A club is developing a sailing drone whose hull bends from side to side like a snake. It needs a working skeleton of that articulated hull, on which members can learn how a body wave runs and write the control code. Swing, rate and lag must be set in software, joint by joint.

The skeleton works indoors, in a dry room at 10 to 30 °C. It hangs from hooks in a 2 m ceiling, head low and tail high, at a slope of about 35°. The hull's lines are fixed: egg-shaped sections of 118 × 92 mm amidships, then 96 × 73 mm, and 85 × 65.5 mm at the ends. Equipment at head and tail may stand outside them.

The head carries the club's wireless camera (25 × 19 × 22 mm, 20 g, 9 V, 0.1 A). The code runs on a Mega 2560 controller board. A 6 V, 30 A bench supply stands ready. Members have screwdrivers, pliers and a soldering iron, but no machines.

The maker is a small prototype firm with lathes, mills, printers, a press brake, a laser, welding and a wood shop. It has suppliers for castings, mouldings, springs, circuit boards and surface treatment.

| Need | Target |
|---|---|
| Number made | 5 a year |
| Length, laid straight | 1.3 to 1.75 m |
| Mass with leads | 2.1 kg at most |
| Waves along the body at once | 2 at least |
| Swimming wave, in bursts | 30° each way commanded at every joint, 0.9 Hz |
| Slow wave, for display | 0.3 Hz, sessions of 4 h |
| Drive power | 6 V, 12 W mean in the slow wave |
| Jammed joint | its drive is cut off by itself |
| Stopping | one switch on the body stops all drives |
| Repair | any drive changed with hand tools, no cable unthreaded |
| Parts and bought-in work | €800 a copy at most |

**Design reasoning**

**Two waves in a metre and a half**

The wave comes first. A motor turning a long helix through slotted frames would make a travelling wave cheaply, but it fixes amplitude and lag in metal, and the brief wants both in software. So every joint gets its own drive.

How many joints? Nine in this length would be about 160 mm apart, and two waves over eight intervals put neighbours 90° out of phase: a zigzag with four joints to a wave. Seventeen joints with 0.9 rad of lag give 16 × 0.9 / 6.28 = 2.3 waves, seven joints to each. Their pitches run from 70 to 95 mm, and 1.43 m lies between the first axis and the tail.

Seventeen drives under €800 means hobby servos, with gears, driver and position sensor in one case. Each stands upright in the window of an egg-shaped rib and swings the next rib. Three case sizes suit the three hull sections: four micro, five medium, eight large.

**What a slope asks of a sideways swing**

The swimming wave peaks at 30° × 2π × 0.9 = 170° a second, and the slowest servo I use makes 200 unloaded. Torque is harder. On a 35° slope a sideways swing also lifts what lies beyond the joint. Beyond axis 9 I estimate 0.75 kg, centred 0.45 m away. With slack lines, at full swing, that asks 0.75 × 9.81 × 0.45 × sin 35° = 1.9 N m, and an ordinary large servo stalls at 0.6. The lines take most of this, and I expect about 0.5 N m at axes 9, 10, 12 and 13, still to be tested. I don't want the robot to depend on perfect trim, so axes 9 and 10 get 3.3 N m models and axes 12 to 14 get 1.1 N m ones. Axes 6 to 8, 11 and 15 to 17 get milder high-torque types. The first five keep the cheap standard models.

Ten wire lines hang the body, on eight ribs and at two eyes in the tail plate, with never more than two ribs between them. Light coil springs of 0.02 N/mm at the ceiling let it rise as it swings: 20 mm of rise changes a line's pull by only 0.4 N.

**Soft links and stiff ones**

The cheapest link is vinyl hose, 9.5 mm outside and 6.35 inside, pushed over the servo's 7 mm wide horn at one end and over a 7 mm aluminium spigot at the other. Only the 6 to 12 mm between their tips bends, at some 0.3 to 0.5 N m a radian. That spares the gears a knock and needs no accurate alignment. At 0.1 N m it gives way by 0.1 / 0.4 = 0.25 rad, or 14°, which I accept. At 0.5 N m it would give way by 72° and swallow the swing. So thirteen links are hose, and those driven by axes 9, 10, 12 and 13 are aluminium forks. Forks everywhere would make the servos fight the lines more.

A fork's upper arm is screwed to the horn. Its lower arm turns on a brass bush screwed into the boss under the servo, so the output shaft isn't left to carry the link alone. Two long flanges only 39 mm apart would leave a press brake no room on the medium fork, so the bracket has a short lower foot and the pivot arm is a flat piece screwed under it. A stalled servo twists the stem. At 10 × 2 mm the medium one sees 1,100 / (0.29 × 10 × 2²) = 95 MPa. The large one, 14 × 3 mm, sees 3,300 / (0.29 × 14 × 3²) = 90 MPa. 5052-H32 yields in shear at about 110, and 2 mm sheet on the large fork would go to about 195.

**Holding a servo in thin plastic**

The ribs are acrylic, 3 or 6 mm, cut by laser. At 85 ribs a year that needs no tooling, and window, horn slot, rim holes and notch come out in one pass. The notch sits on a straight bar during assembly, which keeps the axes parallel; a rib can still be turned on its round spigot before the tie is drawn, to suit how the body hangs. Screws through a servo's ears would need lugs on the rib. Instead the link's crossbar lies over the window's front, the servo slides in from behind until it stops on the bar, and a bent aluminium strap presses it there. Two M2.5 clinch studs in the crossbar clamp rib and strap under lock nuts, so one pair of nuts holds link, rib and servo.

Two 5 mm foam pads in the strap, squeezed to 3.3 mm, take up the scatter of cast sheet. They press with about 55 N, which keeps a large case flat up to 55 × 20.2 mm = 1.1 N m. With the next rib held straight, a hose doesn't pass that: 0.5 N m a radian over 85° is 0.74. On a rib 1 mm over, though, they are squeezed 14 % instead of 34 and hold only about 1.1 × 14 / 34 = 0.45 N m, so pad thickness must be matched to each rib. Servos that drive forks get 4 mm EPDM pads and about 160 N, good for 3.2 N m. The head has no link in front, and a servo glued in there would have to be cut out. So it gets a crossbar of its own, milled from 4 mm sheet: a land on it reaches 2 mm into the window, where this servo stands further back, and the camera is glued to its front.

Tongues, brackets, arms and straps are 5052 sheet, laser-cut, bent where needed and anodised. Spigots and pivots are turned. Eleven extension springs join ribs 5 to 8 and 11 to 12; the eight at the sides pull those joints toward straight.

**Seventeen leads to one tail**

Each servo's short lead plugs into a socket glued behind it. The extension runs aft through the rim holes, with slack at each joint. No lead shares a hole with a hanging wire, which would saw through it.

The tail plate carries the controller, with a servo board plugged on top, and a 9 V battery for the logic. All seventeen servos stalled draw 23.7 A, so I set the supply's limit at 24 A. Three 10 A branches divide that into 7.1, 9 and 7.6 A. Each servo also has a resettable fuse that trips at 0.4 to 2.2 A, below its stall current. A 25 A rocker switch in the supply lead is screwed to the plate and takes the lead's pull.

Assembly goes rib by rib on the bench: link, servo, strap. Then the segments are joined from the head aft, with hoses warmed and tied or brackets screwed on. Springs, leads and lines follow. To change a servo, unplug it and undo two nuts and the horn's screw or bracket; on a fork the pivot comes off too.

**Against the brief**

- Five a year: met; nothing needs a mould or die of its own.
- Room of 10 to 30 °C: not shown. Vinyl stiffens in the cold, so the hoses' stiffness must be measured at 10 and 30 °C and their grade chosen to suit.
- Hanging: met; 1.55 × sin 35° = 0.89 m leaves 1.1 m of the 2 for lines, springs and room under the head, and trimming the lines sets the slope.
- Length: met, about 1.55 m, within 1.3 to 1.75, over the head's hanging connector and the tail's leads.
- Hull sections: met by the rib outlines, apart from the notch, but missed by what they carry. The springs' wire loops stand up to 2.8 mm proud, and near the tail some lead loops hang outside, which a skin would feel. Smaller loops must sink into notches in the rim and the leads be tied up inside it; loop size, notch depth and slack have to be worked out.
- Mass: I budgeted 1.6 kg. Pieces add up to about 1.7 and leads to 0.2, so 1.9 kg: over my budget and only 0.2 inside the 2.1 kg limit, so still to be weighed, with the current sensing fitted.
- Two waves: met, 2.3.
- Swimming wave: the smallest horn range is 45° and unloaded speed has 15 % to spare; under load, to be tested. A hose passes on only some 71 to 96 % of the swing in the slow wave.
- Slow wave: to be tested. At 0.1 A an alkaline block gives about 0.4 Ah of its 0.55, so the camera's would last 0.4 / 0.1 = 4 h and the logic's, which needs about 7 V, less. Both are therefore 1.2 Ah lithium blocks, which cost more; a session takes 0.1 × 4 = 0.4 Ah, a third of that. They and the servos' heat are to be tested.
- Drive power: 6 V met; 2 A mean would be 12 W, to be tested. At 0.5 N m the four fork servos alone could peak at 2 × 3 × 0.5 / 3.3 + 2 × 1.5 × 0.5 / 1.1 = 2.3 A; the mean over all joints has to be worked out, and the lines retrimmed if it is over.
- Jammed joint: fuses fitted, trip time to be tested; missed on most hose joints. With the next rib held straight, the wave's 30°, or 0.52 rad, puts at most 0.5 × 0.52 = 0.26 N m through a hose. An ordinary large servo trips its fuse at 0.6 × 0.7 / 1.1 = 0.38 N m, a 1.4 N m one at 1.4 × 1 / 1.5 = 0.93. The servo board must sense each hose-driven servo's current and cut it off sooner. A soft hose asks only 0.3 × 0.52 = 0.16 N m, so whether any level tells a jam from the 0.1 N m I accept in running is to be tested.
- One switch: met, on the tail. It is a rocker, not a stop button.
- Repair: met for all seventeen servos. At the head, where no glue holds the servo either, two nuts free the strap, and the head draws off forward to bare the horn's screw. At axes 16 and 17 the thick rib half covers that screw until the servo is drawn aft.
- €800: not costed; the parts list must be priced before release. Standard servos at the front, plain hose for thirteen links and laser-cut flat parts serve it.

Three weak spots remain. Off its lines the body folds at the hoses, so it must be lifted by the lines or laid on a bench. A full 3.3 N m stall is just over what the EPDM pads hold flat, and on the thickest sheet they hold only about 3.2 × 11 / 17.5 = 2 N m: axes 9 and 10 need firmer pads, matched likewise. And the centring springs may not beat the gears' drag: an unpowered joint may stop well short of straight. That drag has to be measured, and the springs stiffened if they lose.

Not yet in the model below, and all needed before its release:

- current sensing, smaller wire loops and rim notches;
- lead ties;
- pads matched to each rib, and firmer ones at axes 9 and 10.

design.py (build123d, millimetres) builds the pieces and their assembly, and ends with product, the parts list, where each made piece names the folder of its shop programs. Its other words: bodies: what moves as one, the first standing still; joins: how the copies of a body hold; joints: a tree, each at 0 in the pose drawn; springs: their two ends; cables: drawn only; order: each copy with the way it comes from, and how far; show: about six seconds of the product at work; stands: false if it is held, hung or bolted down; mounted: what a wall, door or bench holds; yearly: how many are made in a year; spec: the ratings, loads, sizes and flows of such a product; drives: what moves each axis. Part 1 of 2:

FILE: design.py
"""Snake robot skeleton: 17 acrylic ribs, each round a hobby servo that swings the next one, hung on wire lines.

In each rib's own frame x runs across, y aft and z up; the origin is on the front face, at the widest line.
"""
import math
from collections import namedtuple

from build123d import *


# Hobby servos. The case stands on z = 0 with its output on the z axis and its longer end toward -x.
# stall and amps hold at 5 V. fuse: what its resettable fuse holds, about the current at rated torque; it trips at twice that.
Servo = namedtuple("Servo", "name length width height ears ear_z hole_x hole_y hole shaft collar collar_h cover spline teeth spline_h screw arm_t reach tube_start stall speed amps fuse")
MICRO = Servo("Micro", 22.8, 12.2, 22.7, 32.3, 15.9, 27.8, 0, 2, 5.3, 11.6, 4, 5.6, 4.8, 21, 3.2, 2, 2, 24, 10, 0.15, 500, 0.6, 0.2)
MEDIUM = Servo("Medium", 29, 14, 28, 40, 20.5, 35, 0, 2.4, 7.5, 11.6, 2, 7, 4.8, 21, 4, 2, 2, 30, 11, 0.3, 400, 0.7, 0.25)
LARGE = Servo("Large", 40.4, 20, 38, 54.5, 28, 48, 10, 4.4, 10.1, 13, 2.5, 10, 5.9, 25, 4, 3, 2.5, 42, 10, 0.6, 315, 1.1, 0.35)
# The body slopes, so a swing lifts what lies beyond the joint. From axis 6 aft the servos are high-torque models of the same three case sizes,
# with a stronger motor or a higher ratio: heavier and slower, but all faster than the swimming wave's 170 degrees a second
STRONG_MICRO = MICRO._replace(name="Strong micro", stall=0.3, speed=400, amps=0.8, fuse=0.25)  # metal gears, a quarter more ratio
STRONG_MEDIUM = MEDIUM._replace(name="Strong medium", stall=0.55, speed=360, amps=1.5, fuse=0.5)  # a motor of twice the current
HEAVY_MEDIUM = MEDIUM._replace(name="Heavy medium", stall=1.1, speed=270, amps=1.5, fuse=0.5)  # a coreless motor, steel gears, half as much ratio again
STRONG_LARGE = LARGE._replace(name="Strong large", stall=1.4, speed=220, amps=1.5, fuse=0.5)  # a stronger motor, 1.4 times the ratio
HEAVY_LARGE = LARGE._replace(name="Heavy large", stall=3.3, speed=200, amps=3, fuse=1.1)  # a coreless motor, steel gears, 1.6 times the ratio
STRONG = {6: STRONG_LARGE, 7: STRONG_LARGE, 8: STRONG_LARGE, 9: HEAVY_LARGE, 10: HEAVY_LARGE, 11: STRONG_LARGE,
          12: HEAVY_MEDIUM, 13: HEAVY_MEDIUM, 14: HEAVY_MEDIUM, 15: STRONG_MEDIUM, 16: STRONG_MICRO, 17: STRONG_MICRO}
EAR_T = 2.5
LEAD_Z = 3.5  # where the lead leaves the case
CORE_D, CORE_PITCH = 1.2, 1.25  # one core of a flat servo lead
HUB_WALL, HUB_GAP, HORN_W = 1.2, 0.5, 7
HORN_HOLES = (6, 11)  # tapped M2, from the arm's tip
HEAD_HORN_FRONT = 11  # the head's horn has a second, forward arm
HEAD_SERVO_BACK = 2  # it stands so far aft in its rib that a driver reaches the horn's screw
IDLER_D, IDLER_H, IDLER_SEAT, IDLER_THREAD = 6, 2.5, 1, 7  # the boss under a medium or large case, in line with the output

# Ribs: an egg of tangent arcs, a window with the servo's side outline, five rim holes and a two-step notch.
# slot: the window's room for the horn, from the shaft toward the middle and toward the rim, its top and its corners' radius.
Rib = namedtuple("Rib", "servo half up down floor slot hole top_hole top_z upper side notch step screw_x tape_half")
SMALL_RIB = Rib(MICRO, 42.5, 38.5, 27, -14.3, (12.5, 8.5, 20.2, 3), 9.5, 6.5, 31.5, (21, 25), (31, 8), (12.5, -22), (4.5, -18.5), 18, 30)  # its slot stops 5 short of the upper hole
HEAD_RIB = SMALL_RIB._replace(slot=(12.5, 11.5, 18.3, 1.5))  # wide and low, for the horn's forward arm; 3.7 stay to the upper hole
MEDIUM_RIB = Rib(MEDIUM, 48, 45, 28, -14.3, (12.5, 12.5, 24.5, 1), 9.5, 8, 37, (21, 32), (38, 8), (15, -22), (6, -18.5), 21, 35)
LARGE_RIB = Rib(LARGE, 59, 57.5, 34.5, -19, (17, 17, 33, 1), 10.5, 8.5, 46, (20, 43.5), (46.5, 7), (19, -28), (8, -22.5), 26, 35)
THIN, THICK = 3, 6
EGG_TURNS, EGG_SHOULDER = (20, 65), 0.91  # where a quarter's three arcs meet; the middle radius against the quarter's height
WINDOW_PLAY, SLOT_UNDER = 0.25, 3
EAR_SLOT = 4.5  # as narrow as a laser cuts in the thick sheet
LEAD_NOTCH = (3.5, 6)  # beside a micro servo, whose lead leaves within the rib's thickness
SCREW_PLAY = 0.4
M2_CLEAR, M3_CLEAR = 2 + SCREW_PLAY, 3 + SCREW_PLAY

# Two flush clinch studs in each link's crossbar pass through the rib and the strap, and take nylon-insert lock nuts.
# They stand three threads or more out of the nuts on the thickest cast sheet
STUD, STUD_L = 2.5, {THIN: 12, THICK: 15}
STUD_CLEAR = STUD + SCREW_PLAY
NUT_FLATS, NUT_H, NUT_COLLAR = 5, 2, (4.7, 0.75)  # ISO 10511 M2.5
WASHER = (6, 2.7, 0.5)  # ISO 7089 M2.5, on the tail plate, which has no strap

# A strap behind each servo presses its case on the crossbar through two pads of firm urethane foam, with about 55 N.
# They are squeezed 34 %, and still 14 % on a rib that is 1 mm over
STRAP_T, STRAP_W, STRAP_R = 1.5, 10, 1.5
PAD_L, PAD_T, PAD_SET = 9, 5, 3.3  # along the case; thickness free and fitted
# A servo that drives a bracket has pads of solid rubber, Shore A 70. They press with about 160 N, which keeps a large case flat to 3.2 N m.
RUBBER_PAD_T = 4  # squeezed 11 to 24 % over the thin sheet's scatter

# Links: a vinyl tube from the horn to a spigot on the next rib's tongue, or a bracket and a pivot arm that fork round the servo.
# Horn and spigot, both a tenth wider than its bore, reach toward each other inside the tube. A cable tie clamps it at each tip,
# so that only the 6 to 12 mm between them bend or twist
TUBE_OD, TUBE_ID, TUBE_GAP = 9.5, 6.35, 1  # 3/8 x 1/4 inch vinyl tube; it ends so far short of the tongue
SPIGOT_D, SPIGOT_CHAMFER, SPIGOT_KNURL, SPIGOT_THREAD, SPIGOT_DRILLED = 7, 0.7, 6, 8, 10  # knurled behind its tip, and tapped M3 for a screw through the tongue
BUTTON, BUTTON_CLEAR = (5.7, 1.65, 8), 7  # that screw, ISO 7380 M3x8; the tail plate's hole for its head
TIE_W, TIE_T, TIE_HEAD, TIE_BITE = 2.5, 1, (5, 4.7, 3.6), 0.2
TIE_ON_HORN, TIE_ON_SPIGOT, TIE_TURN = 2, 4, -40  # from the tips; turned so, its head hangs under the tube
SHEET = 2  # tongues and pivot arms
BAR_Z, BAR_H, BAR_END = -4.5, 10, 5  # their crossbar, which lies on the rib under the tape
STEM_W, CORNER_R = 10, 1
# Brackets: sheet, inside radius, the stem's width, and the short lower flange with its screws for the pivot arm.
# A stalled servo twists the stem to 95 MPa at most, of the 110 at which it yields
Fork = namedtuple("Fork", "t bend stem foot screws")
FORKS = {MEDIUM_RIB: Fork(SHEET, 2, STEM_W, 18, (8, 14)), LARGE_RIB: Fork(3, 4, 14, 21, (11, 17))}
PIVOT_ARM_W = 6.2  # at its eye, which clears a medium rib's back by 0.9 at any swing
PIVOT_D, PIVOT_T, PIVOT_BORE, PIN_D, PIN_HOLE, END_PLAY, PIN_CHAMFER = 6, 1, 2.2, 3.9, 4, 0.4, 0.3
PIN_L = IDLER_SEAT + SHEET + END_PLAY
TAPE_T, TAPE_W, TAPE_RAMP = 0.3, 11, 3
WIDE_TAPE_W, WIDE_TAPE_HALF, WIDE_TAPE_Z = 19, 44, -9

# The body from head to tail. hand: the side of the shaft. pitch: to the next axis. swing: the horn's angle as it hangs.
# span: the horn's travel each way from straight: the servo's 90 degrees, or until links or springs nearly meet
# spigot: the length of the one that the link's tube takes. sag: how far the straight tube bends under the hanging body.
# roll: how the next rib is turned on its round spigot as this body hangs. It is set by hand, and the tie clamps it on the knurl;
# no piece depends on it, and with the ribs' notches on a straight bar while the ties are drawn, all rolls are 0 and all axes parallel.
# A tube yields 0.3 to 0.5 N m a radian and spares the gears a knock. In the wave on the lines, 71 to 96 % of a horn's swing
# reaches the next rib (Shore A 85, 15 MPa); here it keeps its drawn shape and passes all
Segment = namedtuple("Segment", "rib t piece hand link pitch span swing spigot sag roll", defaults=(0, 0, 0))
SEGMENTS = dict(enumerate([
    Segment(HEAD_RIB, THICK, "Head rib", -1, "tube", 70, 65, -62, 26, 6, 18),
    Segment(SMALL_RIB, THIN, "Small white rib", -1, "tube", 78, 80, -6, 34, 9, 14),
    Segment(MEDIUM_RIB, THIN, "Medium white rib", -1, "tube", 95, 80, 2, 42, 12, -7),
    Segment(LARGE_RIB, THIN, "Large clear rib", -1, "tube", 76, 65, -1, 16, 7),
    Segment(LARGE_RIB, THICK, "Thick clear rib", 1, "tube", 94, 45, 8, 34, 5),
    Segment(LARGE_RIB, THICK, "Thick white rib", 1, "tube", 94, 45, -7, 34, -3, 18),
    Segment(LARGE_RIB, THICK, "Thick white rib", 1, "tube", 76, 45, 7, 16, -2),
    Segment(LARGE_RIB, THICK, "Thick white rib", 1, "tube", 94, 85, 6, 34, -1),
    Segment(LARGE_RIB, THIN, "Large clear rib", 1, "bracket", 94, 90, 11),
    Segment(LARGE_RIB, THIN, "Large clear rib", 1, "bracket", 94, 90, -8),
    Segment(LARGE_RIB, THIN, "Large clear rib", 1, "tube", 91, 45, -5, 34, 3),
    Segment(MEDIUM_RIB, THIN, "Medium clear rib", 1, "bracket", 84, 80, 13),
    Segment(MEDIUM_RIB, THIN, "Medium white rib", 1, "bracket", 84, 80, -11),
    Segment(MEDIUM_RIB, THIN, "Medium white rib", 1, "tube", 79, 80, 12, 34, -3),
    Segment(MEDIUM_RIB, THIN, "Medium clear rib", 1, "tube", 78, 80, 1, 34, -3),
    Segment(SMALL_RIB, THICK, "Small clear rib", 1, "tube", 74, 65, 6, 34, -3),
    Segment(SMALL_RIB, THICK, "Small clear rib", 1, "tube", 82, 65, 23, 42, -6, 19),
    Segment(SMALL_RIB, THICK, "Tail plate", 1, None, 0, 0, 0),
], start=1))
AXES, TAIL, ROOT = range(1, 18), 18, 9
HEAD_AT, HEAD_PITCH, HEAD_YAW, HEAD_ROLL = (-59, -26, 31), -31, 25, -30

# Extension springs between wire loops round the ribs' rims: (rib ahead, hole).
WINDING, FINE_WINDING, SPRING_STEP = (6, 0.36), (5, 0.3), 2  # outside and wire; each spring is named for the length it is stretched to
# Free length and winding on a long and on a short link. The right one lies nearer the shaft, so it pulls half as much again as the left.
# The side ones are short enough to stay taut at full swing, where they would sag
SHORT_LINK = 80  # a pitch under this
SPRING_SIZES = {
    "left": ((32, WINDING), (22, FINE_WINDING)),
    "top": ((66, WINDING), (50, WINDING)),
    "right": ((27, WINDING), (24, WINDING)),
}
LOOP_D, LOOP_WIRE = 16, 0.8
SPRINGS = [(n, hole) for n in (5, 6, 7) for hole in ("left", "top", "right")] + [(11, "left"), (11, "right")]

# Head: camera, battery and their barrel connectors, in the head rib's frame.
CAMERA, CAMERA_AT, CAMERA_R = (25, 19, 22), (8.5, -0.5), 3
LENS_D, LENS_H, KNOB_D, KNOB_H = 14.5, 5, 17, 2.5
CELL, CELL_H, SNAP_PITCH, STUD_D, SNAP_D = (26.5, 17.5, 46.2), 48.5, 12.7, 5.8, 8.6  # 9 V block
CELL_AT, CELL_LEAN = (-28, 34), 57  # the middle of its foot; its lean from upright
CRADLE_T, CRADLE_W, CRADLE_DEEP, CRADLE_FLARE, CRADLE_Z, BLOCK_W = 0.3, 14, 9, 1.5, 14, 7  # its spring clip, on a block
CLIP, CLIP_WALL, CLIP_Z, CLIP_EXIT, RIVET_D = (26, 13, 7), 1, 50, (-8.5, 4), 3  # the exit: where along the shell, and how wide
BARREL_D, BARREL_L, BARREL_PIN = 5.5, 9.5, 2.1  # 5.5 x 2.1 barrel connector
PLUG_AT, PLUG_WAY, SOCKET_AT, SOCKET_WAY = (58, -24, 58), (1, 14, -30), (52, -16, -12), (-3, -33, 5)
GRIP_D, RELIEF_L, PLUG_L, SOCKET_L = 9.5, 9, 25, 33
SOCKET_RINGS, RING_R = (17, 26), 0.4  # two grooves round the socket's grip
PATCH, PATCH_AT = (12, 15), (-31, -5)  # beside the strap's foot

# Tail: a plate with the controller, the servo board, the logic battery and the master switch.
PLATE = [(-52, -2), (-30, -2), (-30, -14), (-4, -14), (-4, -32), (30, -32), (30, 90), (-28, 90), (-52, 77)]
PLATE_R = 3
PLATE_WINDOWS = [  # they lighten the far end of the lever that axes 9 to 17 swing; all lie against the controller or the battery's holder
    [(-23, 6), (-4, 6), (-4, 26), (15, 26), (15, 10), (24, 10), (24, 47), (-14, 47), (-14, 34), (-23, 28)],
    [(-18, 61), (13, 61), (13, 84), (-18, 84)],
    [(-45, 6), (-35, 6), (-35, 44), (-45, 44)],
]
MEGA, PCB_T, MEGA_Z = (101.6, 53.34), 1.6, -12  # Arduino Mega outline and hole pattern
MEGA_FOOT_HOLE, STACK_HOLES, PCB_HOLE = (15.24, 50.8), [(66.04, 7.62), (66.04, 35.56), (96.52, 2.54)], 3.2
PIN_PITCH, PIN, PIN_DRILL, STRIP_H, SOCKET_H = 2.54, 0.64, 1, 2.5, 8.5
STRIPS = {"digital": (93.98, 7.62, 2, 18), "power": (33.02, 2.54, 6, 1), "analog": (50.8, 2.54, 8, 1), "low": (45.72, 50.8, 8, 1)}  # first pin, columns, rows
SPACER_D, FOOT_SPACER, STACK_SPACER = 6, 10, SOCKET_H + STRIP_H  # the feet lift the controller clear of the studs
BOARD_X0, BOARD_RIM, BOARD_R = 20, 2, 2
HEADER = (78.92, 7.62, 3, 17)  # ground, supply and signal of each servo
TERMINALS, TERMINAL_PITCH, TERMINAL_DRILL, TERMINAL_WIRE_Z = {"servo": (26, 28), "logic": (26, 13)}, 5.08, 1.3, 4
TERMINAL = {"servo": (11.2, 10.2, 18), "logic": (9, 10.2, 13.8)}  # for 2.5 and for 1.5 mm2
SERVO_PLUG, PLUG_KEY, PIN_LONG, PIN_DEPTH, CONTACT_GRIP = (7.9, 2.5, 14), 0.7, 6, 6.5, 0.04
HOLDER_WALL, HOLDER_AT = 1.5, (-40, 0)
FINGER_GAP = (11, 26)  # cut down in both sides of the holder
SWITCH, SWITCH_AT, SWITCH_LEAN = (50, 15, 12), (-33, 69), 58
SWITCH_FEET, SWITCH_FOOT_D, SWITCH_FOOT_H, SWITCH_THREAD = 18, 7, 1, 7.5  # screwed to the plate, so that it takes the supply lead's pull
BOOT_D, BOOT_L = (7, 5), 10  # the cord grip where the supply lead enters
WRAP = [(-27, 52), (-20, 34), (-4, 32), (48, 45), (48, 87)]
WRAP_R, WRAP_BACK, WRAP_OFF, WRAP_RAMP = 8, 40, 5, (-19, -13)
BINDING, BINDING_AT = (32, 34, 12), (12, -32)
SUPPLY_PLUG, SUPPLY_PLUG_AT, SUPPLY_ENTRY = (9, 7, 12), (8, -6, 192), (4.8, 2.4, 6)  # the entry takes the pair up to its contacts
SUPPLY_CORE_D = 2.2  # 14 AWG, thin-wall ETFE; its gauge

# Hanging lines, by rib and by eye in the tail plate: how far each of the two strands runs across, then aft and up.
# They go on to light coil springs (0.02 N/mm) on hooks in a ceiling some 2 m up, which share out the weight and let the body
# rise as it swings. They are trimmed to length there, and are drawn only this far
# Their lean fore and aft is that at which the body balances
# They carry 2 to 4 N each; those of ribs 4, 13 and 17 and the tail's left one carry 1 N or less, and only steady the body.
LINE_D, LINE_BEND, TAIL_EYE_D = 0.5, 2.5, 6
LINES = {1: (-72, -77, -131, 142), 4: (-31, -24, -162, 180), 7: (-2, 3, 0, 260), 9: (60, 67, 21, 252), 11: (13, 37, -53, 200), 13: (173, 177, 195, 337), 15: (-27, -17, 78, 248), 17: (22, 25, 130, 289)}
TAIL_LINES = {(-45, 70): (-74, -72, 6, 169), (21, 83): (27, 30, 25, 183)}

# Servo leads: the rib hole that each takes aft, and the loop that gives it slack at every joint.
# None shares a hole with a hanging line, which would saw through it.
LEAD_HOLES = {"upper left": (1, 2, 3, 4, 9, 10), "upper right": (5, 6, 7, 8, 11, 12, 16, 17), "right": (13, 14, 15)}
BY_TOP_HOLE = (13, 14)  # this lead, at this rib
EXTENSION, EXTENSION_DEEP, PLUG_PLAY = (10.4, 4.2, 17), 9, 0.1  # behind each servo its own short lead plugs into an extension
LEAD_LOOP = 7  # how much deeper a loop hangs than its joint's range asks
SLEEVE_L, SLEEVE_WALL = 26, 0.7
SPLICES = {2: (6, (-31, -52, 68), (-4, 4, 5)), 3: (8, (-25, -37, 63), (3, 3, 1)), 6: (9, (4, -48, 56), (-5, 3, 4)), 9: (11, (-5, -55, 58), (3, 1, 0))}  # lead: the rib behind, place, way
BAND, BAND_RIB, BAND_AT, BAND_WAY = (4.2, 5.4, 15), 5, (-16, -17, 47), (-3, 10, -1)  # tape round the four leads from the neck
COIL_AT, COIL_R = (30, -42), 6  # the spare length hangs under the tail; the last joint draws on it

LOW = (Align.CENTER, Align.CENTER, Align.MIN)
FRONT = Plane.XZ  # x across and y up in a sketch; it extrudes forward


def arm_height(servo):
    """The middle of the horn's arm above the case's foot."""
    return servo.height + servo.collar_h + servo.spline_h + servo.arm_t / 2


def spine(rib):
    """The height of horn and link in a rib's frame."""
    return rib.floor + arm_height(rib.servo)


def rim_holes(rib):
    """Name: x, z and diameter."""
    (ux, uz), (sx, sz) = rib.upper, rib.side
    return {"left": (-sx, sz, rib.hole), "upper left": (-ux, uz, rib.hole), "top": (0, rib.top_z, rib.top_hole), "upper right": (ux, uz, rib.hole), "right": (sx, sz, rib.hole)}


def quarter(half, high):
    """Radii of the side, shoulder and crown arcs of a quarter egg."""
    (c1, s1), (c2, s2) = [(math.cos(math.radians(a)), math.sin(math.radians(a))) for a in EGG_TURNS]
    shoulder = EGG_SHOULDER * high
    across, up = half - shoulder * (c1 - c2), high - shoulder * (s2 - s1)
    det = (1 - c1) * (1 - s2) - c2 * s1
    return (across * (1 - s2) - c2 * up) / det, shoulder, ((1 - c1) * up - s1 * across) / det


def egg(rib):
    first, second = EGG_TURNS
    turns = (first, second - first, 180 - 2 * second, second - first, first)
    with BuildSketch() as outline:
        with BuildLine():
            at, way = Vector(rib.half, 0), Vector(0, 1)
            for high in (rib.up, rib.down):
                side, shoulder, crown = quarter(rib.half, high)
                for radius, turn in zip((side, shoulder, crown, shoulder, side), turns):
                    arc = JernArc(at, way, radius, turn)
                    at, way = arc @ 1, arc % 1
        make_face()
    return outline.sketch


def span(x0, x1, y0, y1):
    return Pos((x0 + x1) / 2, (y0 + y1) / 2) * Face.make_rect(abs(x1 - x0), abs(y1 - y0))


def window(rib):
    """The servo's side outline: case, ears, collar and the slot for the horn."""
    s, side = rib.servo, rib.servo.length / 2 + WINDOW_PLAY
    top, ear = rib.floor + s.height + WINDOW_PLAY, rib.floor + s.ear_z + EAR_T / 2
    inward, outward, slot_top, slot_r = rib.slot
    with BuildSketch() as outline:
        add(span(-side, side, rib.floor, top))
        add(span(-s.ears / 2 - WINDOW_PLAY, s.ears / 2 + WINDOW_PLAY, ear - EAR_SLOT / 2, ear + EAR_SLOT / 2))
        add(span(s.shaft - s.collar / 2 - 0.65 * s.cover - WINDOW_PLAY, min(side, s.shaft + s.collar / 2 + 1.5), top - 1, spine(rib)))
        add(span(s.shaft - inward, s.shaft + outward, spine(rib) - SLOT_UNDER, slot_top))
        fillet(outline.vertices().group_by(Axis.Y)[-1], slot_r)
        if s is MICRO:
            add(span(0, side + LEAD_NOTCH[0], rib.floor, rib.floor + LEAD_NOTCH[1]))
    return outline.sketch


def rib_screws(rib):
    return [(-rib.screw_x, BAR_Z), (rib.screw_x, BAR_Z)]


def rib_plate(rib, t):
    """Lies in the sheet, its thickness along z, with the servo's shaft at +x; turned over, it serves the other hand."""
    with BuildPart() as plate:
        with BuildSketch():
            add(egg(rib))
            add(window(rib), mode=Mode.SUBTRACT)
            for half, top in (rib.notch, rib.step):
                add(span(-half, half, -rib.down - 1, top), mode=Mode.SUBTRACT)
        extrude(amount=t)
        for x, z, d in rim_holes(rib).values():
            with Locations((x, z, t)):
                Hole(d / 2)
        with Locations(*[(x, z, t) for x, z in rib_screws(rib)]):  # under the crossbar
            Hole(STUD_CLEAR / 2)
    return plate.part


def make_head_rib():
    return rib_plate(HEAD_RIB, THICK)


def make_small_rib():
    return rib_plate(SMALL_RIB, THIN)


def make_small_thick_rib():
    return rib_plate(SMALL_RIB, THICK)


def make_medium_rib():
    return rib_plate(MEDIUM_RIB, THIN)


def make_large_rib():
    return rib_plate(LARGE_RIB, THIN)


def make_large_thick_rib():
    return rib_plate(LARGE_RIB, THICK)


def spline(servo):
    """Straight-sided teeth of the output shaft, which the horn's hub takes."""
    radii = (servo.spline / 2, servo.spline / 2 - 0.25)
    with BuildSketch() as teeth:
        Polygon(*[Vector(radii[k % 2], 0).rotate(Axis.Z, 180 * k / servo.teeth) for k in range(2 * servo.teeth)], align=None)
    return teeth.sketch


def make_servo_case(s):
    """Holds the motor, four spur stages, the potentiometer and the driver board. Its ears lie in the rib's slots; their holes stay empty."""
    with BuildPart() as case:
        with Locations((-s.shaft, 0)):
            Box(s.length, s.width, s.height, align=LOW)
        fillet(case.edges().filter_by(Axis.Z), 1)
        for z in (0.18 * s.height, s.ear_z - 2):  # seams of the three case sections
            with BuildSketch(Plane.XY.offset(z)):
                with Locations((-s.shaft, 0)):
                    Rectangle(s.length + 1, s.width + 1)
                    RectangleRounded(s.length - 0.5, s.width - 0.5, 0.75, mode=Mode.SUBTRACT)
            extrude(amount=0.25, mode=Mode.SUBTRACT)
        with BuildSketch(Plane.XY.offset(s.ear_z)):
            with Locations((-s.shaft, 0)):
                RectangleRounded(s.ears, s.width, 1)
                with GridLocations(s.hole_x, s.hole_y, 2, 2 if s.hole_y else 1):
                    Circle(s.hole / 2, mode=Mode.SUBTRACT)
        extrude(amount=EAR_T)
        with BuildSketch(Plane.XY.offset(s.height)):
            Circle(s.collar / 2)
            with Locations((-s.collar / 2 - 0.15 * s.cover, 0)):
                Circle(s.cover / 2)
        extrude(amount=s.collar_h)
        with Locations((0, 0, s.height + s.collar_h)):
            Hole(s.spline / 2 + 0.05, 4)
        with Locations((-s.shaft, 0)):
            with GridLocations(s.length - 4, s.width - 4, 2, 2):  # the four case screws
                Cylinder(1.2, 0.6, align=LOW, mode=Mode.SUBTRACT)
        if s is not MICRO:
            with Locations(Plane((0, 0, -IDLER_H), z_dir=(0, 0, -1))):
                Cylinder(IDLER_D / 2, IDLER_H, align=(Align.CENTER, Align.CENTER, Align.MAX))
                CounterBoreHole(1, PIN_HOLE / 2, IDLER_SEAT, IDLER_SEAT + IDLER_THREAD)  # the pivot's seat, tapped M2
    return case.part


def make_servo_output(s):
    collar = s.height + s.collar_h
    with BuildPart() as output:
        with Locations((0, 0, collar - 4)):
            Cylinder(s.spline / 2, 4 + HUB_GAP, align=LOW)
        extrude(Plane.XY.offset(collar + HUB_GAP) * spline(s), amount=s.spline_h - HUB_GAP)
        with Locations((0, 0, collar + s.spline_h)):
            Hole(s.screw / 2, s.spline_h + 2)
    return output.part


def make_horn(s, front=0):
    """The arm lies about z = 0 and points to +y."""
    seat = s.spline_h - HUB_GAP
    with BuildPart() as horn:
        with Locations((0, 0, -s.arm_t / 2 - seat)):
            Cylinder(s.spline / 2 + HUB_WALL, seat + s.arm_t, align=LOW)
        with BuildSketch():
            with Locations((0, (s.reach - front) / 2)):
                RectangleRounded(HORN_W, s.reach + front, 2)
        extrude(amount=s.arm_t / 2, both=True)
        extrude(Plane.XY.offset(-s.arm_t / 2 - seat) * spline(s), amount=seat, mode=Mode.SUBTRACT)
        Hole(s.screw / 2 + 0.1)
        with Locations(*[(0, s.reach - back) for back in HORN_HOLES]):
            Hole(1)
    return horn.part


def spigot_tip(n):
    """How far link n's spigot reaches forward from the next rib; a bracket has none."""
    return SHEET + SEGMENTS[n].spigot if SEGMENTS[n].link == "tube" else 0


def free_length(n):
    """What is left of link n to bend, between the horn's tip and the spigot's."""
    return SEGMENTS[n].pitch - SEGMENTS[n].rib.servo.reach - spigot_tip(n) - SEGMENTS[n + 1].rib.servo.width / 2


def tube_length(n):
    g = SEGMENTS[n]
    return round(g.rib.servo.reach - g.rib.servo.tube_start + free_length(n) + g.spigot - TUBE_GAP)


def along_link(n, part=1.0):
    """The frame so far along the free length of link n, in its horn's frame."""
    g, length = SEGMENTS[n], part * free_length(n)
    turn = math.radians(part * g.sag)
    chord = (0, length * math.sin(turn) / turn, length * (1 - math.cos(turn)) / turn) if turn else (0, length, 0)
    return Pos(0, g.rib.servo.reach, 0) * Pos(chord) * Rot(part * g.sag, 0, 0)


def make_link_tube(n):
    """Plain straight tube, drawn as it sags under the hanging body. The horn is the jig for its only two holes:
    once the clear tube is on, a 1.6 awl is pushed through both walls and the horn's own holes, so they lie in line."""
    g, s, end = SEGMENTS[n], SEGMENTS[n].rib.servo, along_link(n)
    with BuildPart() as tube:
        with BuildLine() as path:
            Line((0, s.tube_start), (0, s.reach))
            ThreePointArc((0, s.reach, 0), along_link(n, 0.5).position, end.position)
            Line(end.position, (end * Pos(0, g.spigot - TUBE_GAP)).position)
        with BuildSketch(Plane((0, s.tube_start, 0), z_dir=(0, 1, 0))):
            Circle(TUBE_OD / 2)
            Circle(TUBE_ID / 2, mode=Mode.SUBTRACT)
        sweep(path=path.wire())
        with Locations(*[(0, s.reach - back) for back in HORN_HOLES]):
            Cylinder(1, TUBE_OD + 1, mode=Mode.SUBTRACT)  # as the M2 screws spread them; both walls grip the thread and lock it
    return tube.part


def make_spigot(length):
    """Its foot stands on z = 0."""
    with BuildPart() as spigot:
        Cylinder(SPIGOT_D / 2, length, align=LOW)
        chamfer(spigot.edges().sort_by(Axis.Z)[-1], SPIGOT_CHAMFER)
        with Locations(Plane((0, 0, 0), z_dir=(0, 0, -1))):
            CounterBoreHole(2.5 / 2, 3 / 2, SPIGOT_THREAD, SPIGOT_DRILLED)  # tapped M3
    return spigot.part


def make_cable_tie():
    """Drawn tight round a link tube that lies along y, its tail cut flush."""
    r, (long, wide, high) = TUBE_OD / 2 - TIE_BITE, TIE_HEAD
    with BuildPart() as tie:
        with Locations((-r - TIE_T / 2, 0, -r - high / 2)):
            Box(long, wide, high)
            fillet(tie.edges().filter_by(Axis.Z), TIE_T)
            Box(2 * TIE_T, TIE_W + 0.6, high, mode=Mode.SUBTRACT)
            Box(TIE_T, TIE_W, high)
        with BuildSketch(FRONT):
            for size, mode in ((r + TIE_T, Mode.ADD), (r, Mode.SUBTRACT)):
                Circle(size, mode=mode)
                Rectangle(size, size, align=Align.MAX, mode=mode)
        extrude(amount=TIE_W / 2, both=True)
    return tie.part


def web(rib, low, high, stem):
    """The crossbar and the upright stem of a tongue or bracket, as they lie on the rib."""
    x = rib.servo.shaft
    with BuildSketch() as outline:
        with Locations((0, BAR_Z)):
            RectangleRounded(2 * (rib.screw_x + BAR_END), BAR_H, 2)
        add(span(x - stem / 2, x + stem / 2, low, high))
        fillet([v for v in outline.vertices() if abs(abs(v.X - x) - stem / 2) < 0.01 and abs(abs(v.Y - BAR_Z) - BAR_H / 2) < 0.01], CORNER_R)
        with Locations(*rib_screws(rib)):
            Circle(STUD / 2, mode=Mode.SUBTRACT)
    return outline.sketch


def outer_bend(rib):
    """The outside radius of a bracket's bends."""
    return FORKS[rib].t + FORKS[rib].bend


def elbow(rib, z, way):
    """Section of the bend that turns a stem forward, starting at height z, upward (1) or downward (-1)."""
    outside = outer_bend(rib)
    with BuildSketch(Plane.YZ.offset(rib.servo.shaft)) as section:
        with Locations((-outside, z)):
            Circle(outside)
            Circle(FORKS[rib].bend, mode=Mode.SUBTRACT)
        add(span(-outside, 0, z, z + way * outside), mode=Mode.INTERSECT)
    return section.sketch


def make_tongue(rib):
    """Lies in the sheet like a rib, and is turned over with it; its stem carries the spigot at the horn's height."""
    with BuildPart() as tongue:
        with BuildSketch():
            add(web(rib, BAR_Z, spine(rib), STEM_W))
            with Locations((rib.servo.shaft, spine(rib))):
                Circle(STEM_W / 2)
        extrude(amount=SHEET)
        with Locations((rib.servo.shaft, spine(rib), SHEET)):
            Hole(M3_CLEAR / 2)
    return tongue.part


def make_head_crossbar():
    """Milled from 4 mm sheet, in the head rib's frame. Its land reaches into the window, to the servo that stands further aft."""
    with BuildPart() as bar:
        with BuildSketch(FRONT):
            with Locations((0, BAR_Z)):
                RectangleRounded(2 * (HEAD_RIB.screw_x + BAR_END), BAR_H, 2)
            with Locations(*rib_screws(HEAD_RIB)):
                Circle(STUD / 2, mode=Mode.SUBTRACT)
        extrude(amount=SHEET)
        with BuildSketch(FRONT):
            with Locations((0, BAR_Z)):
                Rectangle(MICRO.length - 1, BAR_H)
        extrude(amount=-HEAD_SERVO_BACK)
    return bar.part


def pivot_arm_top(rib):
    return rib.floor - IDLER_H - END_PLAY / 2


def bracket_sizes(rib):
    """Where the stem bends below and above, and how far ahead of the rib the servo's axis lies."""
    pitch = next(g.pitch for g in SEGMENTS.values() if g.rib is rib and g.link == "bracket")
    return pivot_arm_top(rib) + outer_bend(rib), spine(rib) + rib.servo.arm_t / 2 - FORKS[rib].bend, pitch - rib.servo.width / 2


def arm_outline(rib, eye_w, eye_hole, screws):
    """From above, from the end of the bend forward to the servo's axis."""
    x, root, stem, ahead = rib.servo.shaft, -outer_bend(rib), FORKS[rib].stem, bracket_sizes(rib)[2]
    with BuildSketch() as outline:
        with BuildLine():
            Polyline((x - eye_w / 2, -ahead), (x - stem / 2, root), (x + stem / 2, root), (x + eye_w / 2, -ahead))
            ThreePointArc((x + eye_w / 2, -ahead), (x, -ahead - eye_w / 2), (x - eye_w / 2, -ahead))
        make_face()
        with Locations((x, -ahead)):
            Circle(eye_hole / 2, mode=Mode.SUBTRACT)
        with Locations(*[(x, -y) for y in screws]):
            Circle(M2_CLEAR / 2, mode=Mode.SUBTRACT)
    return outline.sketch


def horn_screws(rib):
    """How far ahead of the rib a bracket is screwed to the horn's arm."""
    return [bracket_sizes(rib)[2] - rib.servo.reach + back for back in HORN_HOLES]


def bracket_arm(rib):
    return arm_outline(rib, STEM_W, rib.servo.screw + SCREW_PLAY, horn_screws(rib))


def bracket_foot(rib):
    x, fork = rib.servo.shaft, FORKS[rib]
    with BuildSketch() as outline:
        add(span(x - fork.stem / 2, x + fork.stem / 2, -fork.foot, -outer_bend(rib)))
        fillet(outline.vertices().group_by(Axis.Y)[0], CORNER_R)
        with Locations(*[(x, -y) for y in fork.screws]):
            Circle(1, mode=Mode.SUBTRACT)  # tapped M2
    return outline.sketch


def make_bracket(rib):
    """Its long arm is screwed to the horn ahead."""
    (low, high, _), fork = bracket_sizes(rib), FORKS[rib]
    with BuildPart() as bracket:
        extrude(FRONT * web(rib, low, high, fork.stem), amount=fork.t, dir=(0, -1, 0))
        for knee, way, flange in ((high, 1, bracket_arm(rib)), (low, -1, bracket_foot(rib))):
            extrude(elbow(rib, knee, way), amount=fork.stem / 2, both=True)
            extrude(Plane.XY.offset(knee + way * fork.bend) * flange, amount=fork.t, dir=(0, 0, way))
    return bracket.part


def make_pivot_arm(rib):
    """Screwed under a bracket's foot; its eye turns on the pivot under the servo ahead."""
    with BuildPart() as arm:
        extrude(arm_outline(rib, PIVOT_ARM_W, PIN_HOLE, FORKS[rib].screws), amount=SHEET, dir=(0, 0, 1))
    return arm.part


def make_pivot():
    """A headed bush, its head on z = 0. It passes through the pivot arm's eye and is screwed into the seat of the servo's idler boss."""
    with BuildPart() as pivot:
        Cylinder(PIVOT_D / 2, PIVOT_T, align=LOW)
        Cylinder(PIN_D / 2, PIVOT_T + PIN_L, align=LOW)
        chamfer(pivot.edges().sort_by(Axis.Z)[-1], PIN_CHAMFER)
        Hole(PIVOT_BORE / 2)
    return pivot.part


def strap_sizes(rib, t):
    """From the middle to the inside of a leg and to the end of a foot, and from the rib's back to the inside of the bridge."""
    return rib.servo.length / 2 + WINDOW_PLAY, rib.screw_x + BAR_END, rib.servo.width - t + PAD_SET


def make_strap(rib, t):
    """A saddle over the servo's back; its feet lie on the rib's back at y = 0."""
    leg, end, deep = strap_sizes(rib, t)
    with BuildPart() as strap:
        with BuildSketch() as section:
            add(span(-end, end, 0, STRAP_T))
            add(span(-leg - STRAP_T, leg + STRAP_T, 0, deep + STRAP_T))
            add(span(-leg, leg, 0, deep), mode=Mode.SUBTRACT)
            for y, x, outside in ((0, leg, 1), (STRAP_T, leg + STRAP_T, 0), (deep, leg, 0), (deep + STRAP_T, leg + STRAP_T, 1)):
                fillet([v for v in section.vertices() if math.dist((abs(v.X), v.Y), (x, y)) < 0.01], STRAP_R + outside * STRAP_T)
        extrude(amount=STRAP_W / 2, both=True)
        with Locations(*[Plane((x, STRAP_T, 0), z_dir=(0, 1, 0)) for x, _ in rib_screws(rib)]):
            Hole(STUD_CLEAR / 2)
    return strap.part


def make_pad(t):
    """Cut from self-adhesive sheet; drawn at its free thickness, as far into the strap as into the case."""
    with BuildPart() as pad:
        Box(PAD_L, STRAP_W, t, align=LOW)
    return pad.part


def make_tape(rib, half, width, bar_t=SHEET):
    """Cloth tape across the servo, over the crossbar and down onto the rib at both ends."""
    bar = rib.screw_x + BAR_END
    line = [(-half, 0), (-bar - TAPE_RAMP, 0), (-bar, -bar_t), (bar, -bar_t), (bar + TAPE_RAMP, 0), (half, 0)]
    with BuildPart() as tape:
        with BuildSketch():
            Polygon(*line, *[(x, y - TAPE_T) for x, y in line[::-1]], align=None)
        extrude(amount=width / 2, both=True)
    return tape.part


def make_wire_loop():
    with BuildPart() as loop:
        Torus(LOOP_D / 2, LOOP_WIRE / 2)
    return loop.part


def make_spring(fitted, winding=WINDING):
    outside, wire = winding
    with BuildPart() as spring:
        Cylinder(outside / 2, fitted, align=LOW)
        Hole(outside / 2 - wire)
    return spring.part


def make_camera():
    """Its back lies on y = 0 and it looks along -y."""
    wide, deep, high = CAMERA
    with BuildPart() as camera:
        with BuildSketch(FRONT):
            RectangleRounded(wide, high, CAMERA_R)
        extrude(amount=deep)
        fillet(camera.faces().sort_by(Axis.Y)[0].edges(), 1.5)
        with Locations(Plane((1, -deep, 1.5), z_dir=(0, -1, 0))):
            Cylinder(LENS_D / 2, LENS_H, align=LOW)
            with Locations((0, 0, LENS_H)):
                CounterSinkHole(1.5, 4.5, 2, 140)
        with Locations(Plane((-wide / 2, -deep / 2, 0), z_dir=(-1, 0, 0))):  # the boss for a stand
            Cone(KNOB_D / 2, KNOB_D / 2 - 3, KNOB_H, align=LOW)
        with Locations(*[Plane((x, -deep, z), z_dir=(0, -1, 0)) for x, z in ((-8.5, 7.5), (-8.5, 5.5), (-6.8, 8))]):  # microphone
            Hole(0.4, 1)
        with Locations((0, -deep / 2, -high / 2)):  # the recess for its rating plate
            Box(16, 8, 0.4, mode=Mode.SUBTRACT)
    return camera.part


def barrel_grip(length):
    """Half section of a moulded grip along z, with its ribbed strain relief at z = 0."""
    ribs = [(r, z) for k in range(4) for r, z in ((2.6 + 0.4 * k, 2.2 * k), (2.8 + 0.4 * k, 2.2 * k + 1.4), (2.2 + 0.4 * k, 2.2 * k + 1.4), (2.2 + 0.4 * k, 2.2 * k + 2.2))]
    with BuildSketch(Plane.XZ) as section:
        Polygon((0, 0), *ribs, (GRIP_D / 2 - 0.6, RELIEF_L), (GRIP_D / 2, RELIEF_L + 4), (GRIP_D / 2, length - 0.6), (GRIP_D / 2 - 0.6, length), (0, length), align=None)
    return section.sketch


def make_barrel_socket():
    with BuildPart() as socket:
        revolve(barrel_grip(SOCKET_L), Axis.Z)
        with Locations(*[(0, 0, z) for z in SOCKET_RINGS]):
            Torus(GRIP_D / 2, RING_R, mode=Mode.SUBTRACT)
        with Locations((0, 0, SOCKET_L - BARREL_L)):
            Cylinder(BARREL_D / 2 + 0.1, BARREL_L, align=LOW, mode=Mode.SUBTRACT)
            Cylinder(BARREL_PIN / 2, BARREL_L - 1.5, align=LOW)
    return socket.part


def make_barrel_plug():
    with BuildPart() as plug:
        revolve(barrel_grip(PLUG_L), Axis.Z)
    return plug.part


def make_barrel_tip():
    with BuildPart() as tip:
        with Locations((0, 0, PLUG_L)):
            Cylinder(BARREL_D / 2, BARREL_L, align=LOW)
        chamfer(tip.edges().sort_by(Axis.Z)[-1], 0.5)
        Hole(BARREL_PIN / 2, 2 * PLUG_L)
    return tip.part


def make_battery():
    with BuildPart() as battery:
        Box(*CELL, align=LOW)
        fillet(battery.edges().filter_by(Axis.Z), 2.2)
        chamfer(battery.edges().group_by(Axis.Z)[0] + battery.edges().group_by(Axis.Z)[-1], 0.5)
        with BuildSketch(Plane.XY.offset(CELL[2])):
            with Locations((SNAP_PITCH / 2, 0)):
                Circle(STUD_D / 2)
            with Locations((-SNAP_PITCH / 2, 0)):
                RegularPolygon(SNAP_D / 2, 6)
                Circle(STUD_D / 2, mode=Mode.SUBTRACT)
        extrude(amount=CELL_H - CELL[2])
    return battery.part


def make_battery_clip():
    """The shell over the snaps, in the battery's coordinates."""
    with BuildPart() as clip:
        with Locations((0, 0, CLIP_Z)):
            Box(*CLIP, align=LOW)
        fillet(clip.edges().filter_by(Axis.Z), 3)
        with Locations((0, 0, CLIP_Z + CLIP_WALL)):
            Box(*[size - 2 * CLIP_WALL for size in CLIP], align=LOW, mode=Mode.SUBTRACT)
        with Locations((0, 0, CLIP_Z)):
            with GridLocations(SNAP_PITCH, 1, 2, 1):
                Cylinder(RIVET_D / 2, CLIP_WALL, align=LOW, mode=Mode.SUBTRACT)
        with Locations((CLIP_EXIT[0], 0, CLIP_Z + CLIP[2])):
            Hole(CLIP_EXIT[1] / 2, CLIP_WALL)
    return clip.part


def make_clip_contact(socket):
    """Riveted in the shell; the socket takes the battery's plus stud, and the stud goes into its minus crown."""
    with BuildPart() as contact:
        with Locations((0, 0, CELL[2] + 0.5)):
            Cylinder((SNAP_D if socket else STUD_D + CONTACT_GRIP) / 2, CLIP_Z - CELL[2] - 0.5, align=LOW)
        with Locations((0, 0, CLIP_Z)):
            Cylinder(RIVET_D / 2, CLIP_WALL + 1, align=LOW)
        if socket:
            with Locations((0, 0, CELL[2])):
                Cylinder((STUD_D - CONTACT_GRIP) / 2, CELL_H - CELL[2], align=LOW, mode=Mode.SUBTRACT)
    return contact.part


def make_battery_cradle():
    """A spring clip round the battery's lower edge, in its coordinates; drawn spread by the battery."""
    x, y = CELL[0] / 2, (CELL[1] - CONTACT_GRIP) / 2
    with BuildPart() as cradle:
        with BuildSketch(Plane.XY.offset(CRADLE_Z)):
            inner, outer = [[(x + t, y + t), (x - CRADLE_DEEP, y + t), (x - CRADLE_DEEP - CRADLE_FLARE, y + t + CRADLE_FLARE / 2)] for t in (0, CRADLE_T)]
            Polygon((x + CRADLE_T, 0), *outer, *inner[::-1], (x, 0), align=None)
            mirror(about=Plane.XZ)
        extrude(amount=CRADLE_W / 2, both=True)
    return cradle.part


def make_battery_block():
    """Cemented to the head rib's back; it carries the battery's clip clear of the hanging line."""
    with BuildPart() as block:
        with BuildSketch():
            RectangleRounded(BLOCK_W, CRADLE_W, CORNER_R)
        extrude(amount=THICK)
    return block.part


def make_tape_patch():
    with BuildPart() as patch:
        Box(PATCH[0], TAPE_T, PATCH[1])
    return patch.part


def on_plate(x, y):
    """A point of the controller's board in the tail plate's x and z."""
    return y - MEGA[1] / 2, x + MEGA_Z


def switch_screws():
    return [tuple(Vector(SWITCH_AT) + Vector(side * SWITCH_FEET / 2, 0).rotate(Axis.Z, SWITCH_LEAN))[:2] for side in (-1, 1)]


def make_tail_plate():
    with BuildPart() as plate:
        with BuildSketch() as outline:
            Polygon(*PLATE, align=None)
            for corners in PLATE_WINDOWS:
                Polygon(*corners, align=None, mode=Mode.SUBTRACT)
            fillet(outline.vertices(), PLATE_R)
        extrude(amount=THICK)
        taps = (3, [on_plate(*p) for p in STACK_HOLES]), (2, [on_plate(*MEGA_FOOT_HOLE)])  # M3, and M2 where the controller's socket leaves no room for a larger head
        for d, spots in ((STUD_CLEAR, rib_screws(SMALL_RIB)), (BUTTON_CLEAR, [(MICRO.shaft, spine(SMALL_RIB))]), (M3_CLEAR, switch_screws()), (TAIL_EYE_D, TAIL_LINES), *taps):
            with Locations(*[(x, z, THICK) for x, z in spots]):
                Hole(d / 2)
    return plate.part


def pins(x, y, columns, rows):
    return [(x + i * PIN_PITCH, y + k * PIN_PITCH) for k in range(rows) for i in range(columns)]


def strip_outline(x, y, columns, rows):
    return span(x - PIN_PITCH / 2, x + (columns - 0.5) * PIN_PITCH, y - PIN_PITCH / 2, y + (rows - 0.5) * PIN_PITCH)


def terminal_pins(name):
    """Plus, then minus."""
    x, y = TERMINALS[name]
    return [(x, y + TERMINAL_PITCH / 2), (x, y - TERMINAL_PITCH / 2)]


def make_controller():
    with BuildPart() as board:
        with BuildSketch():
            add(span(0, MEGA[0], 0, MEGA[1]))
            with Locations(*STACK_HOLES, MEGA_FOOT_HOLE, (13.97, 2.54), (90.17, 50.8)):
                Circle(PCB_HOLE / 2, mode=Mode.SUBTRACT)
        extrude(amount=PCB_T)
    return board.part

def make_controller_parts():
    """Sockets, USB port, power jack and processor on the controller's board."""
    with BuildPart() as parts:
        with BuildSketch(Plane.XY.offset(PCB_T)):
            for strip in (*STRIPS.values(), (18.8, 50.8, 10, 1), (68.58, 50.8, 8, 1), (27.94, 2.54, 2, 1), (73.66, 2.54, 8, 1)):  # as on the Mega 2560 R3
                add(strip_outline(*strip))
        extrude(amount=SOCKET_H)
        with BuildSketch(Plane.XY.offset(PCB_T + SOCKET_H)):
            with Locations(*[p for strip in STRIPS.values() for p in pins(*strip)]):
                Rectangle(PIN, PIN)
        extrude(amount=-PIN_DEPTH, mode=Mode.SUBTRACT)
        for x, y, size in ((2, 38.1, (16, 12, 11)), (4, 7.6, (12, 9, 11)), (52, 26, (14, 14, 1.2))):
            with Locations((x, y, PCB_T)):
                Box(*size, align=LOW)
    return parts.part


def make_servo_board():
    """Plugs onto the controller; carries the fuses, the reservoir capacitors and a header for each servo."""
    with BuildPart() as board:
        with BuildSketch() as outline:
            add(span(BOARD_X0, MEGA[0], -BOARD_RIM, MEGA[1] + BOARD_RIM))
            fillet(outline.vertices(), BOARD_R)
            for d, spots in ((PCB_HOLE, STACK_HOLES), (TERMINAL_DRILL, [p for name in TERMINALS for p in terminal_pins(name)]), (PIN_DRILL, [p for strip in (HEADER, *STRIPS.values()) for p in pins(*strip)])):
                with Locations(*spots):
                    Circle(d / 2, mode=Mode.SUBTRACT)
        extrude(amount=PCB_T)
    return board.part


def make_pin_strip(columns, rows, way):
    """2.54 mm pin header: the first pin is on the z axis, the bar stands on z = 0 and the long ends point that way."""
    with BuildPart() as strip:
        extrude(strip_outline(0, 0, columns, rows), amount=way * STRIP_H)
        with BuildSketch(Plane.XY.offset(-3 * way)):
            with Locations(*pins(0, 0, columns, rows)):
                Rectangle(PIN, PIN)
        extrude(amount=way * (3 + STRIP_H + PIN_LONG))
    return strip.part


def make_terminal_block(name):
    """Two poles at 5.08 mm; the wires enter from -x."""
    deep, wide, high = TERMINAL[name]
    with BuildPart() as block:
        Box(deep, wide, high, align=LOW)
        chamfer(block.edges().filter_by(Axis.Y).group_by(Axis.Z)[-1], 2)
        for y in (-TERMINAL_PITCH / 2, TERMINAL_PITCH / 2):
            with Locations((0, y, high)):
                Hole(1.9, 3)
            with Locations((-deep / 2, y, TERMINAL_WIRE_Z)):
                Box(4, 3, 3.5, mode=Mode.SUBTRACT)
            with Locations((0, y, -3.5)):
                Cylinder(TERMINAL_DRILL / 2 - 0.1, 3.5, align=LOW)
    return block.part


def make_servo_plug():
    """Three-pin servo plug at 2.54 mm. The bare header doesn't use its key; the supply is the middle pin, so turned round it does no harm."""
    with BuildPart() as plug:
        Box(*SERVO_PLUG, align=LOW)
        chamfer(plug.edges().filter_by(Axis.Z).group_by(Axis.Y)[0], PLUG_KEY)
        with GridLocations(PIN_PITCH, 1, 3, 1):
            Box(PIN - CONTACT_GRIP, PIN - CONTACT_GRIP, PIN_DEPTH, align=LOW, mode=Mode.SUBTRACT)
    return plug.part


def make_extension_socket():
    """The keyed shroud and three pins that take a servo plug, whose face comes to lie on z = 0."""
    wide, thick, long = EXTENSION
    with BuildPart() as socket:
        with Locations((0, 0, EXTENSION_DEEP - long)):
            Box(wide, thick, long, align=LOW)
        with BuildSketch() as mouth:
            Rectangle(SERVO_PLUG[0] + 2 * PLUG_PLAY, SERVO_PLUG[1] + 2 * PLUG_PLAY)
            chamfer(mouth.vertices().group_by(Axis.Y)[0], PLUG_KEY)
        extrude(amount=EXTENSION_DEEP, mode=Mode.SUBTRACT)
        with GridLocations(PIN_PITCH, 1, 3, 1):
            Box(PIN, PIN, PIN_LONG, align=LOW)
    return socket.part


def make_spacer(length):
    with BuildPart() as spacer:
        Cylinder(SPACER_D / 2, length, align=LOW)
        Hole(PCB_HOLE / 2)
    return spacer.part


def make_battery_holder():
    """In the battery's coordinates; open toward +x, and its sides spring onto the battery."""
    with BuildPart() as holder:
        with Locations((-HOLDER_WALL / 2, 0, -HOLDER_WALL)):
            Box(CELL[0] + HOLDER_WALL, CELL[1] + 2 * HOLDER_WALL, CELL_H + 2 * HOLDER_WALL, align=LOW)
        fillet(holder.edges().filter_by(Axis.X), 1)
        Box(CELL[0], CELL[1], CELL_H, align=LOW, mode=Mode.SUBTRACT)
        with BuildSketch(FRONT):
            with Locations((CELL[0] / 2, CELL_H / 2)):
                RectangleRounded(2 * FINGER_GAP[0], FINGER_GAP[1], 4)
        extrude(amount=CELL[1], both=True, mode=Mode.SUBTRACT)
    return holder.part


def make_switch_case():
    with BuildPart() as case:
        Box(*SWITCH, align=LOW)
        fillet(case.edges().filter_by(Axis.Z), 3)
        chamfer(case.edges().group_by(Axis.Z)[-1], 1.5)
        with Locations((0, 0, SWITCH[2] - 4)):
            Box(14.4, 8.4, 4, align=LOW, mode=Mode.SUBTRACT)
        with Locations(Plane((SWITCH[0] / 2, 0, SWITCH[2] / 2), z_dir=(1, 0, 0))):
            Cone(BOOT_D[0] / 2, BOOT_D[1] / 2, BOOT_L, align=LOW)
        with Locations(*[Plane((side * SWITCH_FEET / 2, 0, -SWITCH_FOOT_H), z_dir=(0, 0, -1)) for side in (-1, 1)]):
            Cylinder(SWITCH_FOOT_D / 2, SWITCH_FOOT_H, align=(Align.CENTER, Align.CENTER, Align.MAX))
            Hole(1.5, SWITCH_THREAD)  # tapped M3
    return case.part


def make_switch_rocker():
    with BuildPart() as rocker:
        with BuildSketch(Plane((0, 0, SWITCH[2] - 4), x_dir=(1, 0, 0), z_dir=(0, -1, 0))):
            Polygon((-7, 0), (7, 0), (7, 6), (0, 4.3), (-7, 4.3), align=None)
        extrude(amount=4, both=True)
    return rocker.part


def make_tail_wrap():
    """Wide tape on the tail plate's front, folded aft round the wiring."""
    left, right = WRAP[0][0], WRAP[-1][0] - TAPE_T
    with BuildPart() as wrap:
        with BuildSketch():
            with BuildLine():
                for out in (0, TAPE_T):
                    front = Polyline((left, -out), (WRAP_RAMP[0], -out), (WRAP_RAMP[1], -WRAP_OFF - out), (right - WRAP_R, -WRAP_OFF - out))
                    fold = JernArc(front @ 1, (1, 0), WRAP_R + out, 90)
                    Line(fold @ 1, (right + out, WRAP_BACK))
                Line((left, 0), (left, -TAPE_T))
                Line((right, WRAP_BACK), (right + TAPE_T, WRAP_BACK))
            make_face()
        extrude(amount=WRAP[-1][1], dir=(0, 0, 1))
        with BuildSketch(FRONT):
            Polygon(*WRAP, align=None)
        extrude(amount=WRAP_BACK + 1, both=True, mode=Mode.INTERSECT)
    return wrap.part


def make_binding(wide, deep, long, corner):
    """Tape round a bundle of leads; that on the tail's hanging coil is stuck to the plate's tab."""
    with BuildPart() as binding:
        with BuildSketch():
            RectangleRounded(wide + 2 * TAPE_T, deep + 2 * TAPE_T, corner + TAPE_T)
            RectangleRounded(wide, deep, corner, mode=Mode.SUBTRACT)
        extrude(amount=long)
    return binding.part


def make_splice_sleeve():
    """Shrunk over a splice in a servo's extension."""
    wide, thick = 3 * CORE_PITCH + 0.2, CORE_PITCH + 0.2
    with BuildPart() as sleeve:
        with BuildSketch():
            SlotOverall(wide + 2 * SLEEVE_WALL, thick + 2 * SLEEVE_WALL)
            SlotOverall(wide, thick, mode=Mode.SUBTRACT)
        extrude(amount=SLEEVE_L / 2, both=True)
    return sleeve.part


def make_screw(d, length):
    """ISO 7045 pan head; the shank points to -z."""
    head, high = {2: (4, 1.6), 3: (5.6, 2.4)}[d]
    with BuildPart() as screw:
        Cylinder(head / 2, high, align=LOW)
        fillet(screw.edges().sort_by(Axis.Z)[-1], high / 2)
        with Locations((0, 0, -length)):
            Cylinder(d / 2, length, align=LOW)
        with Locations((0, 0, high)):
            for turn in (0, 90):
                Box(d, d / 4, high, rotation=(0, 0, turn), mode=Mode.SUBTRACT)
    return screw.part


def make_button_screw():
    """ISO 7380 M3; the shank points to -z."""
    head, high, length = BUTTON
    with BuildPart() as screw:
        Cylinder(head / 2, high, align=LOW)
        fillet(screw.edges().sort_by(Axis.Z)[-1], high - 0.25)
        with Locations((0, 0, -length)):
            Cylinder(3 / 2, length, align=LOW)
        with BuildSketch(Plane.XY.offset(high)):
            RegularPolygon(1, 6, major_radius=False)
        extrude(amount=-1, mode=Mode.SUBTRACT)
    return screw.part


def make_stud(length):
    # Its head, 4.1 across, is pressed in flush with the sheet's face at z = 0 and bears the nut's pull; it isn't drawn
    with BuildPart() as stud:
        Cylinder(STUD / 2, length, align=LOW)
        chamfer(stud.edges().sort_by(Axis.Z)[-1], 0.3)
    return stud.part


def make_lock_nut():
    with BuildPart() as nut:
        with BuildSketch():
            RegularPolygon(NUT_FLATS / 2, 6, major_radius=False, rotation=30)
        extrude(amount=NUT_H)
        with Locations((0, 0, NUT_H)):
            Cylinder(NUT_COLLAR[0] / 2, NUT_COLLAR[1], align=LOW)
        fillet(nut.edges().sort_by(Axis.Z)[-1], 0.35)
        Hole(STUD / 2)
    return nut.part


def make_washer():
    outside, bore, t = WASHER
    with BuildPart() as washer:
        Cylinder(outside / 2, t, align=LOW)
        Hole(bore / 2)
    return washer.part


def make_supply_plug():
    """Two-pole keyed plug to the bench supply."""
    with BuildPart() as plug:
        Box(*SUPPLY_PLUG, align=LOW)
        chamfer(plug.edges().filter_by(Axis.Z).group_by(Axis.X)[0], 2)
        Box(*SUPPLY_ENTRY, align=LOW, mode=Mode.SUBTRACT)
    return plug.part


def servo_of(n):
    return STRONG.get(n, SEGMENTS[n].rib.servo)


def back_of(n):
    """How far aft of the rib's face a servo's strap ends."""
    return servo_of(n).width + HEAD_SERVO_BACK * (n == 1) + PAD_SET + STRAP_T


# Frames: each rib, each servo under its output, each horn at the middle of its arm, and the plug behind each servo.
RIB, SEAT, HORN, ON_EXTENSION = {1: Pos(HEAD_AT) * Rot(HEAD_PITCH, 0, 0) * Rot(0, 0, HEAD_YAW) * Rot(0, HEAD_ROLL, 0)}, {}, {}, {}
for n in AXES:
    g, after, s = SEGMENTS[n], SEGMENTS[n + 1], servo_of(n)
    SEAT[n] = RIB[n] * Pos(g.hand * s.shaft, HEAD_SERVO_BACK * (n == 1) + s.width / 2, g.rib.floor)
    HORN[n] = SEAT[n] * Pos(0, 0, arm_height(s)) * Rot(0, 0, g.swing)
    ON_EXTENSION[n] = RIB[n] * Plane((0, back_of(n) + EXTENSION[1] / 2, BAR_Z), x_dir=(0, 0, 1), z_dir=(-g.hand, 0, 0)).location
    RIB[n + 1] = HORN[n] * along_link(n) * Rot(0, g.roll, 0) * Pos(-after.hand * after.rib.servo.shaft, spigot_tip(n), -spine(after.rib))
ON_MEGA = RIB[TAIL] * Plane((-MEGA[1] / 2, THICK + FOOT_SPACER, MEGA_Z), x_dir=(0, 0, 1), z_dir=(0, 1, 0)).location
ON_BOARD = ON_MEGA * Pos(0, 0, PCB_T + STACK_SPACER)
HEAD_CELL = RIB[1] * Pos(CELL_AT[0], 2 * THICK + CRADLE_T + (CELL[1] - CONTACT_GRIP) / 2, CELL_AT[1]) * Rot(0, CELL_LEAN, 0)
TAIL_CELL = RIB[TAIL] * Pos(HOLDER_AT[0], THICK + HOLDER_WALL + CELL[0] / 2, HOLDER_AT[1] + HOLDER_WALL) * Rot(0, 0, 90)
ON_SWITCH = RIB[TAIL] * Pos(SWITCH_AT[0], -SWITCH_FOOT_H, SWITCH_AT[1]) * Rot(90, 0, SWITCH_LEAN)
ON_PLUG = RIB[1] * Plane(PLUG_AT, z_dir=PLUG_WAY).location
ON_SOCKET = RIB[1] * Plane(SOCKET_AT, z_dir=SOCKET_WAY).location
ON_SPLICE = {lead: RIB[n] * Plane(at, x_dir=(run[1], -run[0], 0), z_dir=run).location for lead, (n, at, run) in SPLICES.items()}
ON_BAND = RIB[BAND_RIB] * Plane(BAND_AT, x_dir=(BAND_WAY[1], -BAND_WAY[0], 0), z_dir=BAND_WAY).location * Pos(0, 0, -BAND[2] / 2)


def point(frame, *xyz):
    return list((frame * Pos(*xyz)).position)


def way(frame, *xyz):
    return list(((frame * Pos(*xyz)).position - frame.position).normalized())


def loop_centre(n, hole):
    """A wire loop passes through its hole and round the rim; x and z of its middle."""
    rib, t = SEGMENTS[n].rib, SEGMENTS[n].t
    x, z, d = rim_holes(rib)[hole]
    at, rim = (z, rib.up) if hole == "top" else (abs(x), rib.half - z * z / (2 * quarter(rib.half, rib.up)[0]))
    out = max(at - d / 2 + (LOOP_D + LOOP_WIRE) / 2, rim - math.sqrt((LOOP_D - LOOP_WIRE) ** 2 - t * t) / 2) + 0.05
    return (0, out) if hole == "top" else (math.copysign(out, x), z)


def spring_ends(n, hole):
    ends = []
    for k, side in ((n, 1), (n + 1, -1)):
        x, z = loop_centre(k, hole)
        ends.append(Vector(point(RIB[k], x, SEGMENTS[k].t / 2 + side * LOOP_D / 2, z)))
    return ends


def spring_size(n, hole):
    return SPRING_SIZES[hole][SEGMENTS[n].pitch < SHORT_LINK]


def spring_length(n, hole):
    front, back = spring_ends(n, hole)
    return SPRING_STEP * math.floor((back - front).length / SPRING_STEP)


# Every copy: its piece, place and segment. The names count up in the order of listing.
placed, body_of = {}, {}


def put(piece, place, segment):
    placed.setdefault(piece, []).append(place)
    name = f"{piece}-{len(placed[piece])}"
    body_of[name] = segment
    return name


def step(copies, frame, xyz, travel):
    return {"put": [copies] if isinstance(copies, str) else copies, "from": way(frame, *xyz), "travel": travel}


def body(n):
    return "head" if n == 1 else "tail" if n == TAIL else f"segment {n}"


def on_edge(frame, y, t, hand):
    """The place of a flat piece that stands in a rib's frame from y aft, turned over for the left hand."""
    return frame * Pos(0, y + t / 2, 0) * Rot(0, 0, 0 if hand > 0 else 180) * Pos(0, t / 2, 0) * FRONT.location


def facing_aft(frame, x, y, z):
    return frame * Pos(x, y, z) * Rot(-90, 0, 0)


AFT, FORE, UP, DOWN = (0, 1, 0), (0, -1, 0), (0, 0, 1), (0, 0, -1)
joins, order, joints, drives, springs = [], [], [], [], []
ribs, tubes, spigots, groups = {}, {}, {}, {}
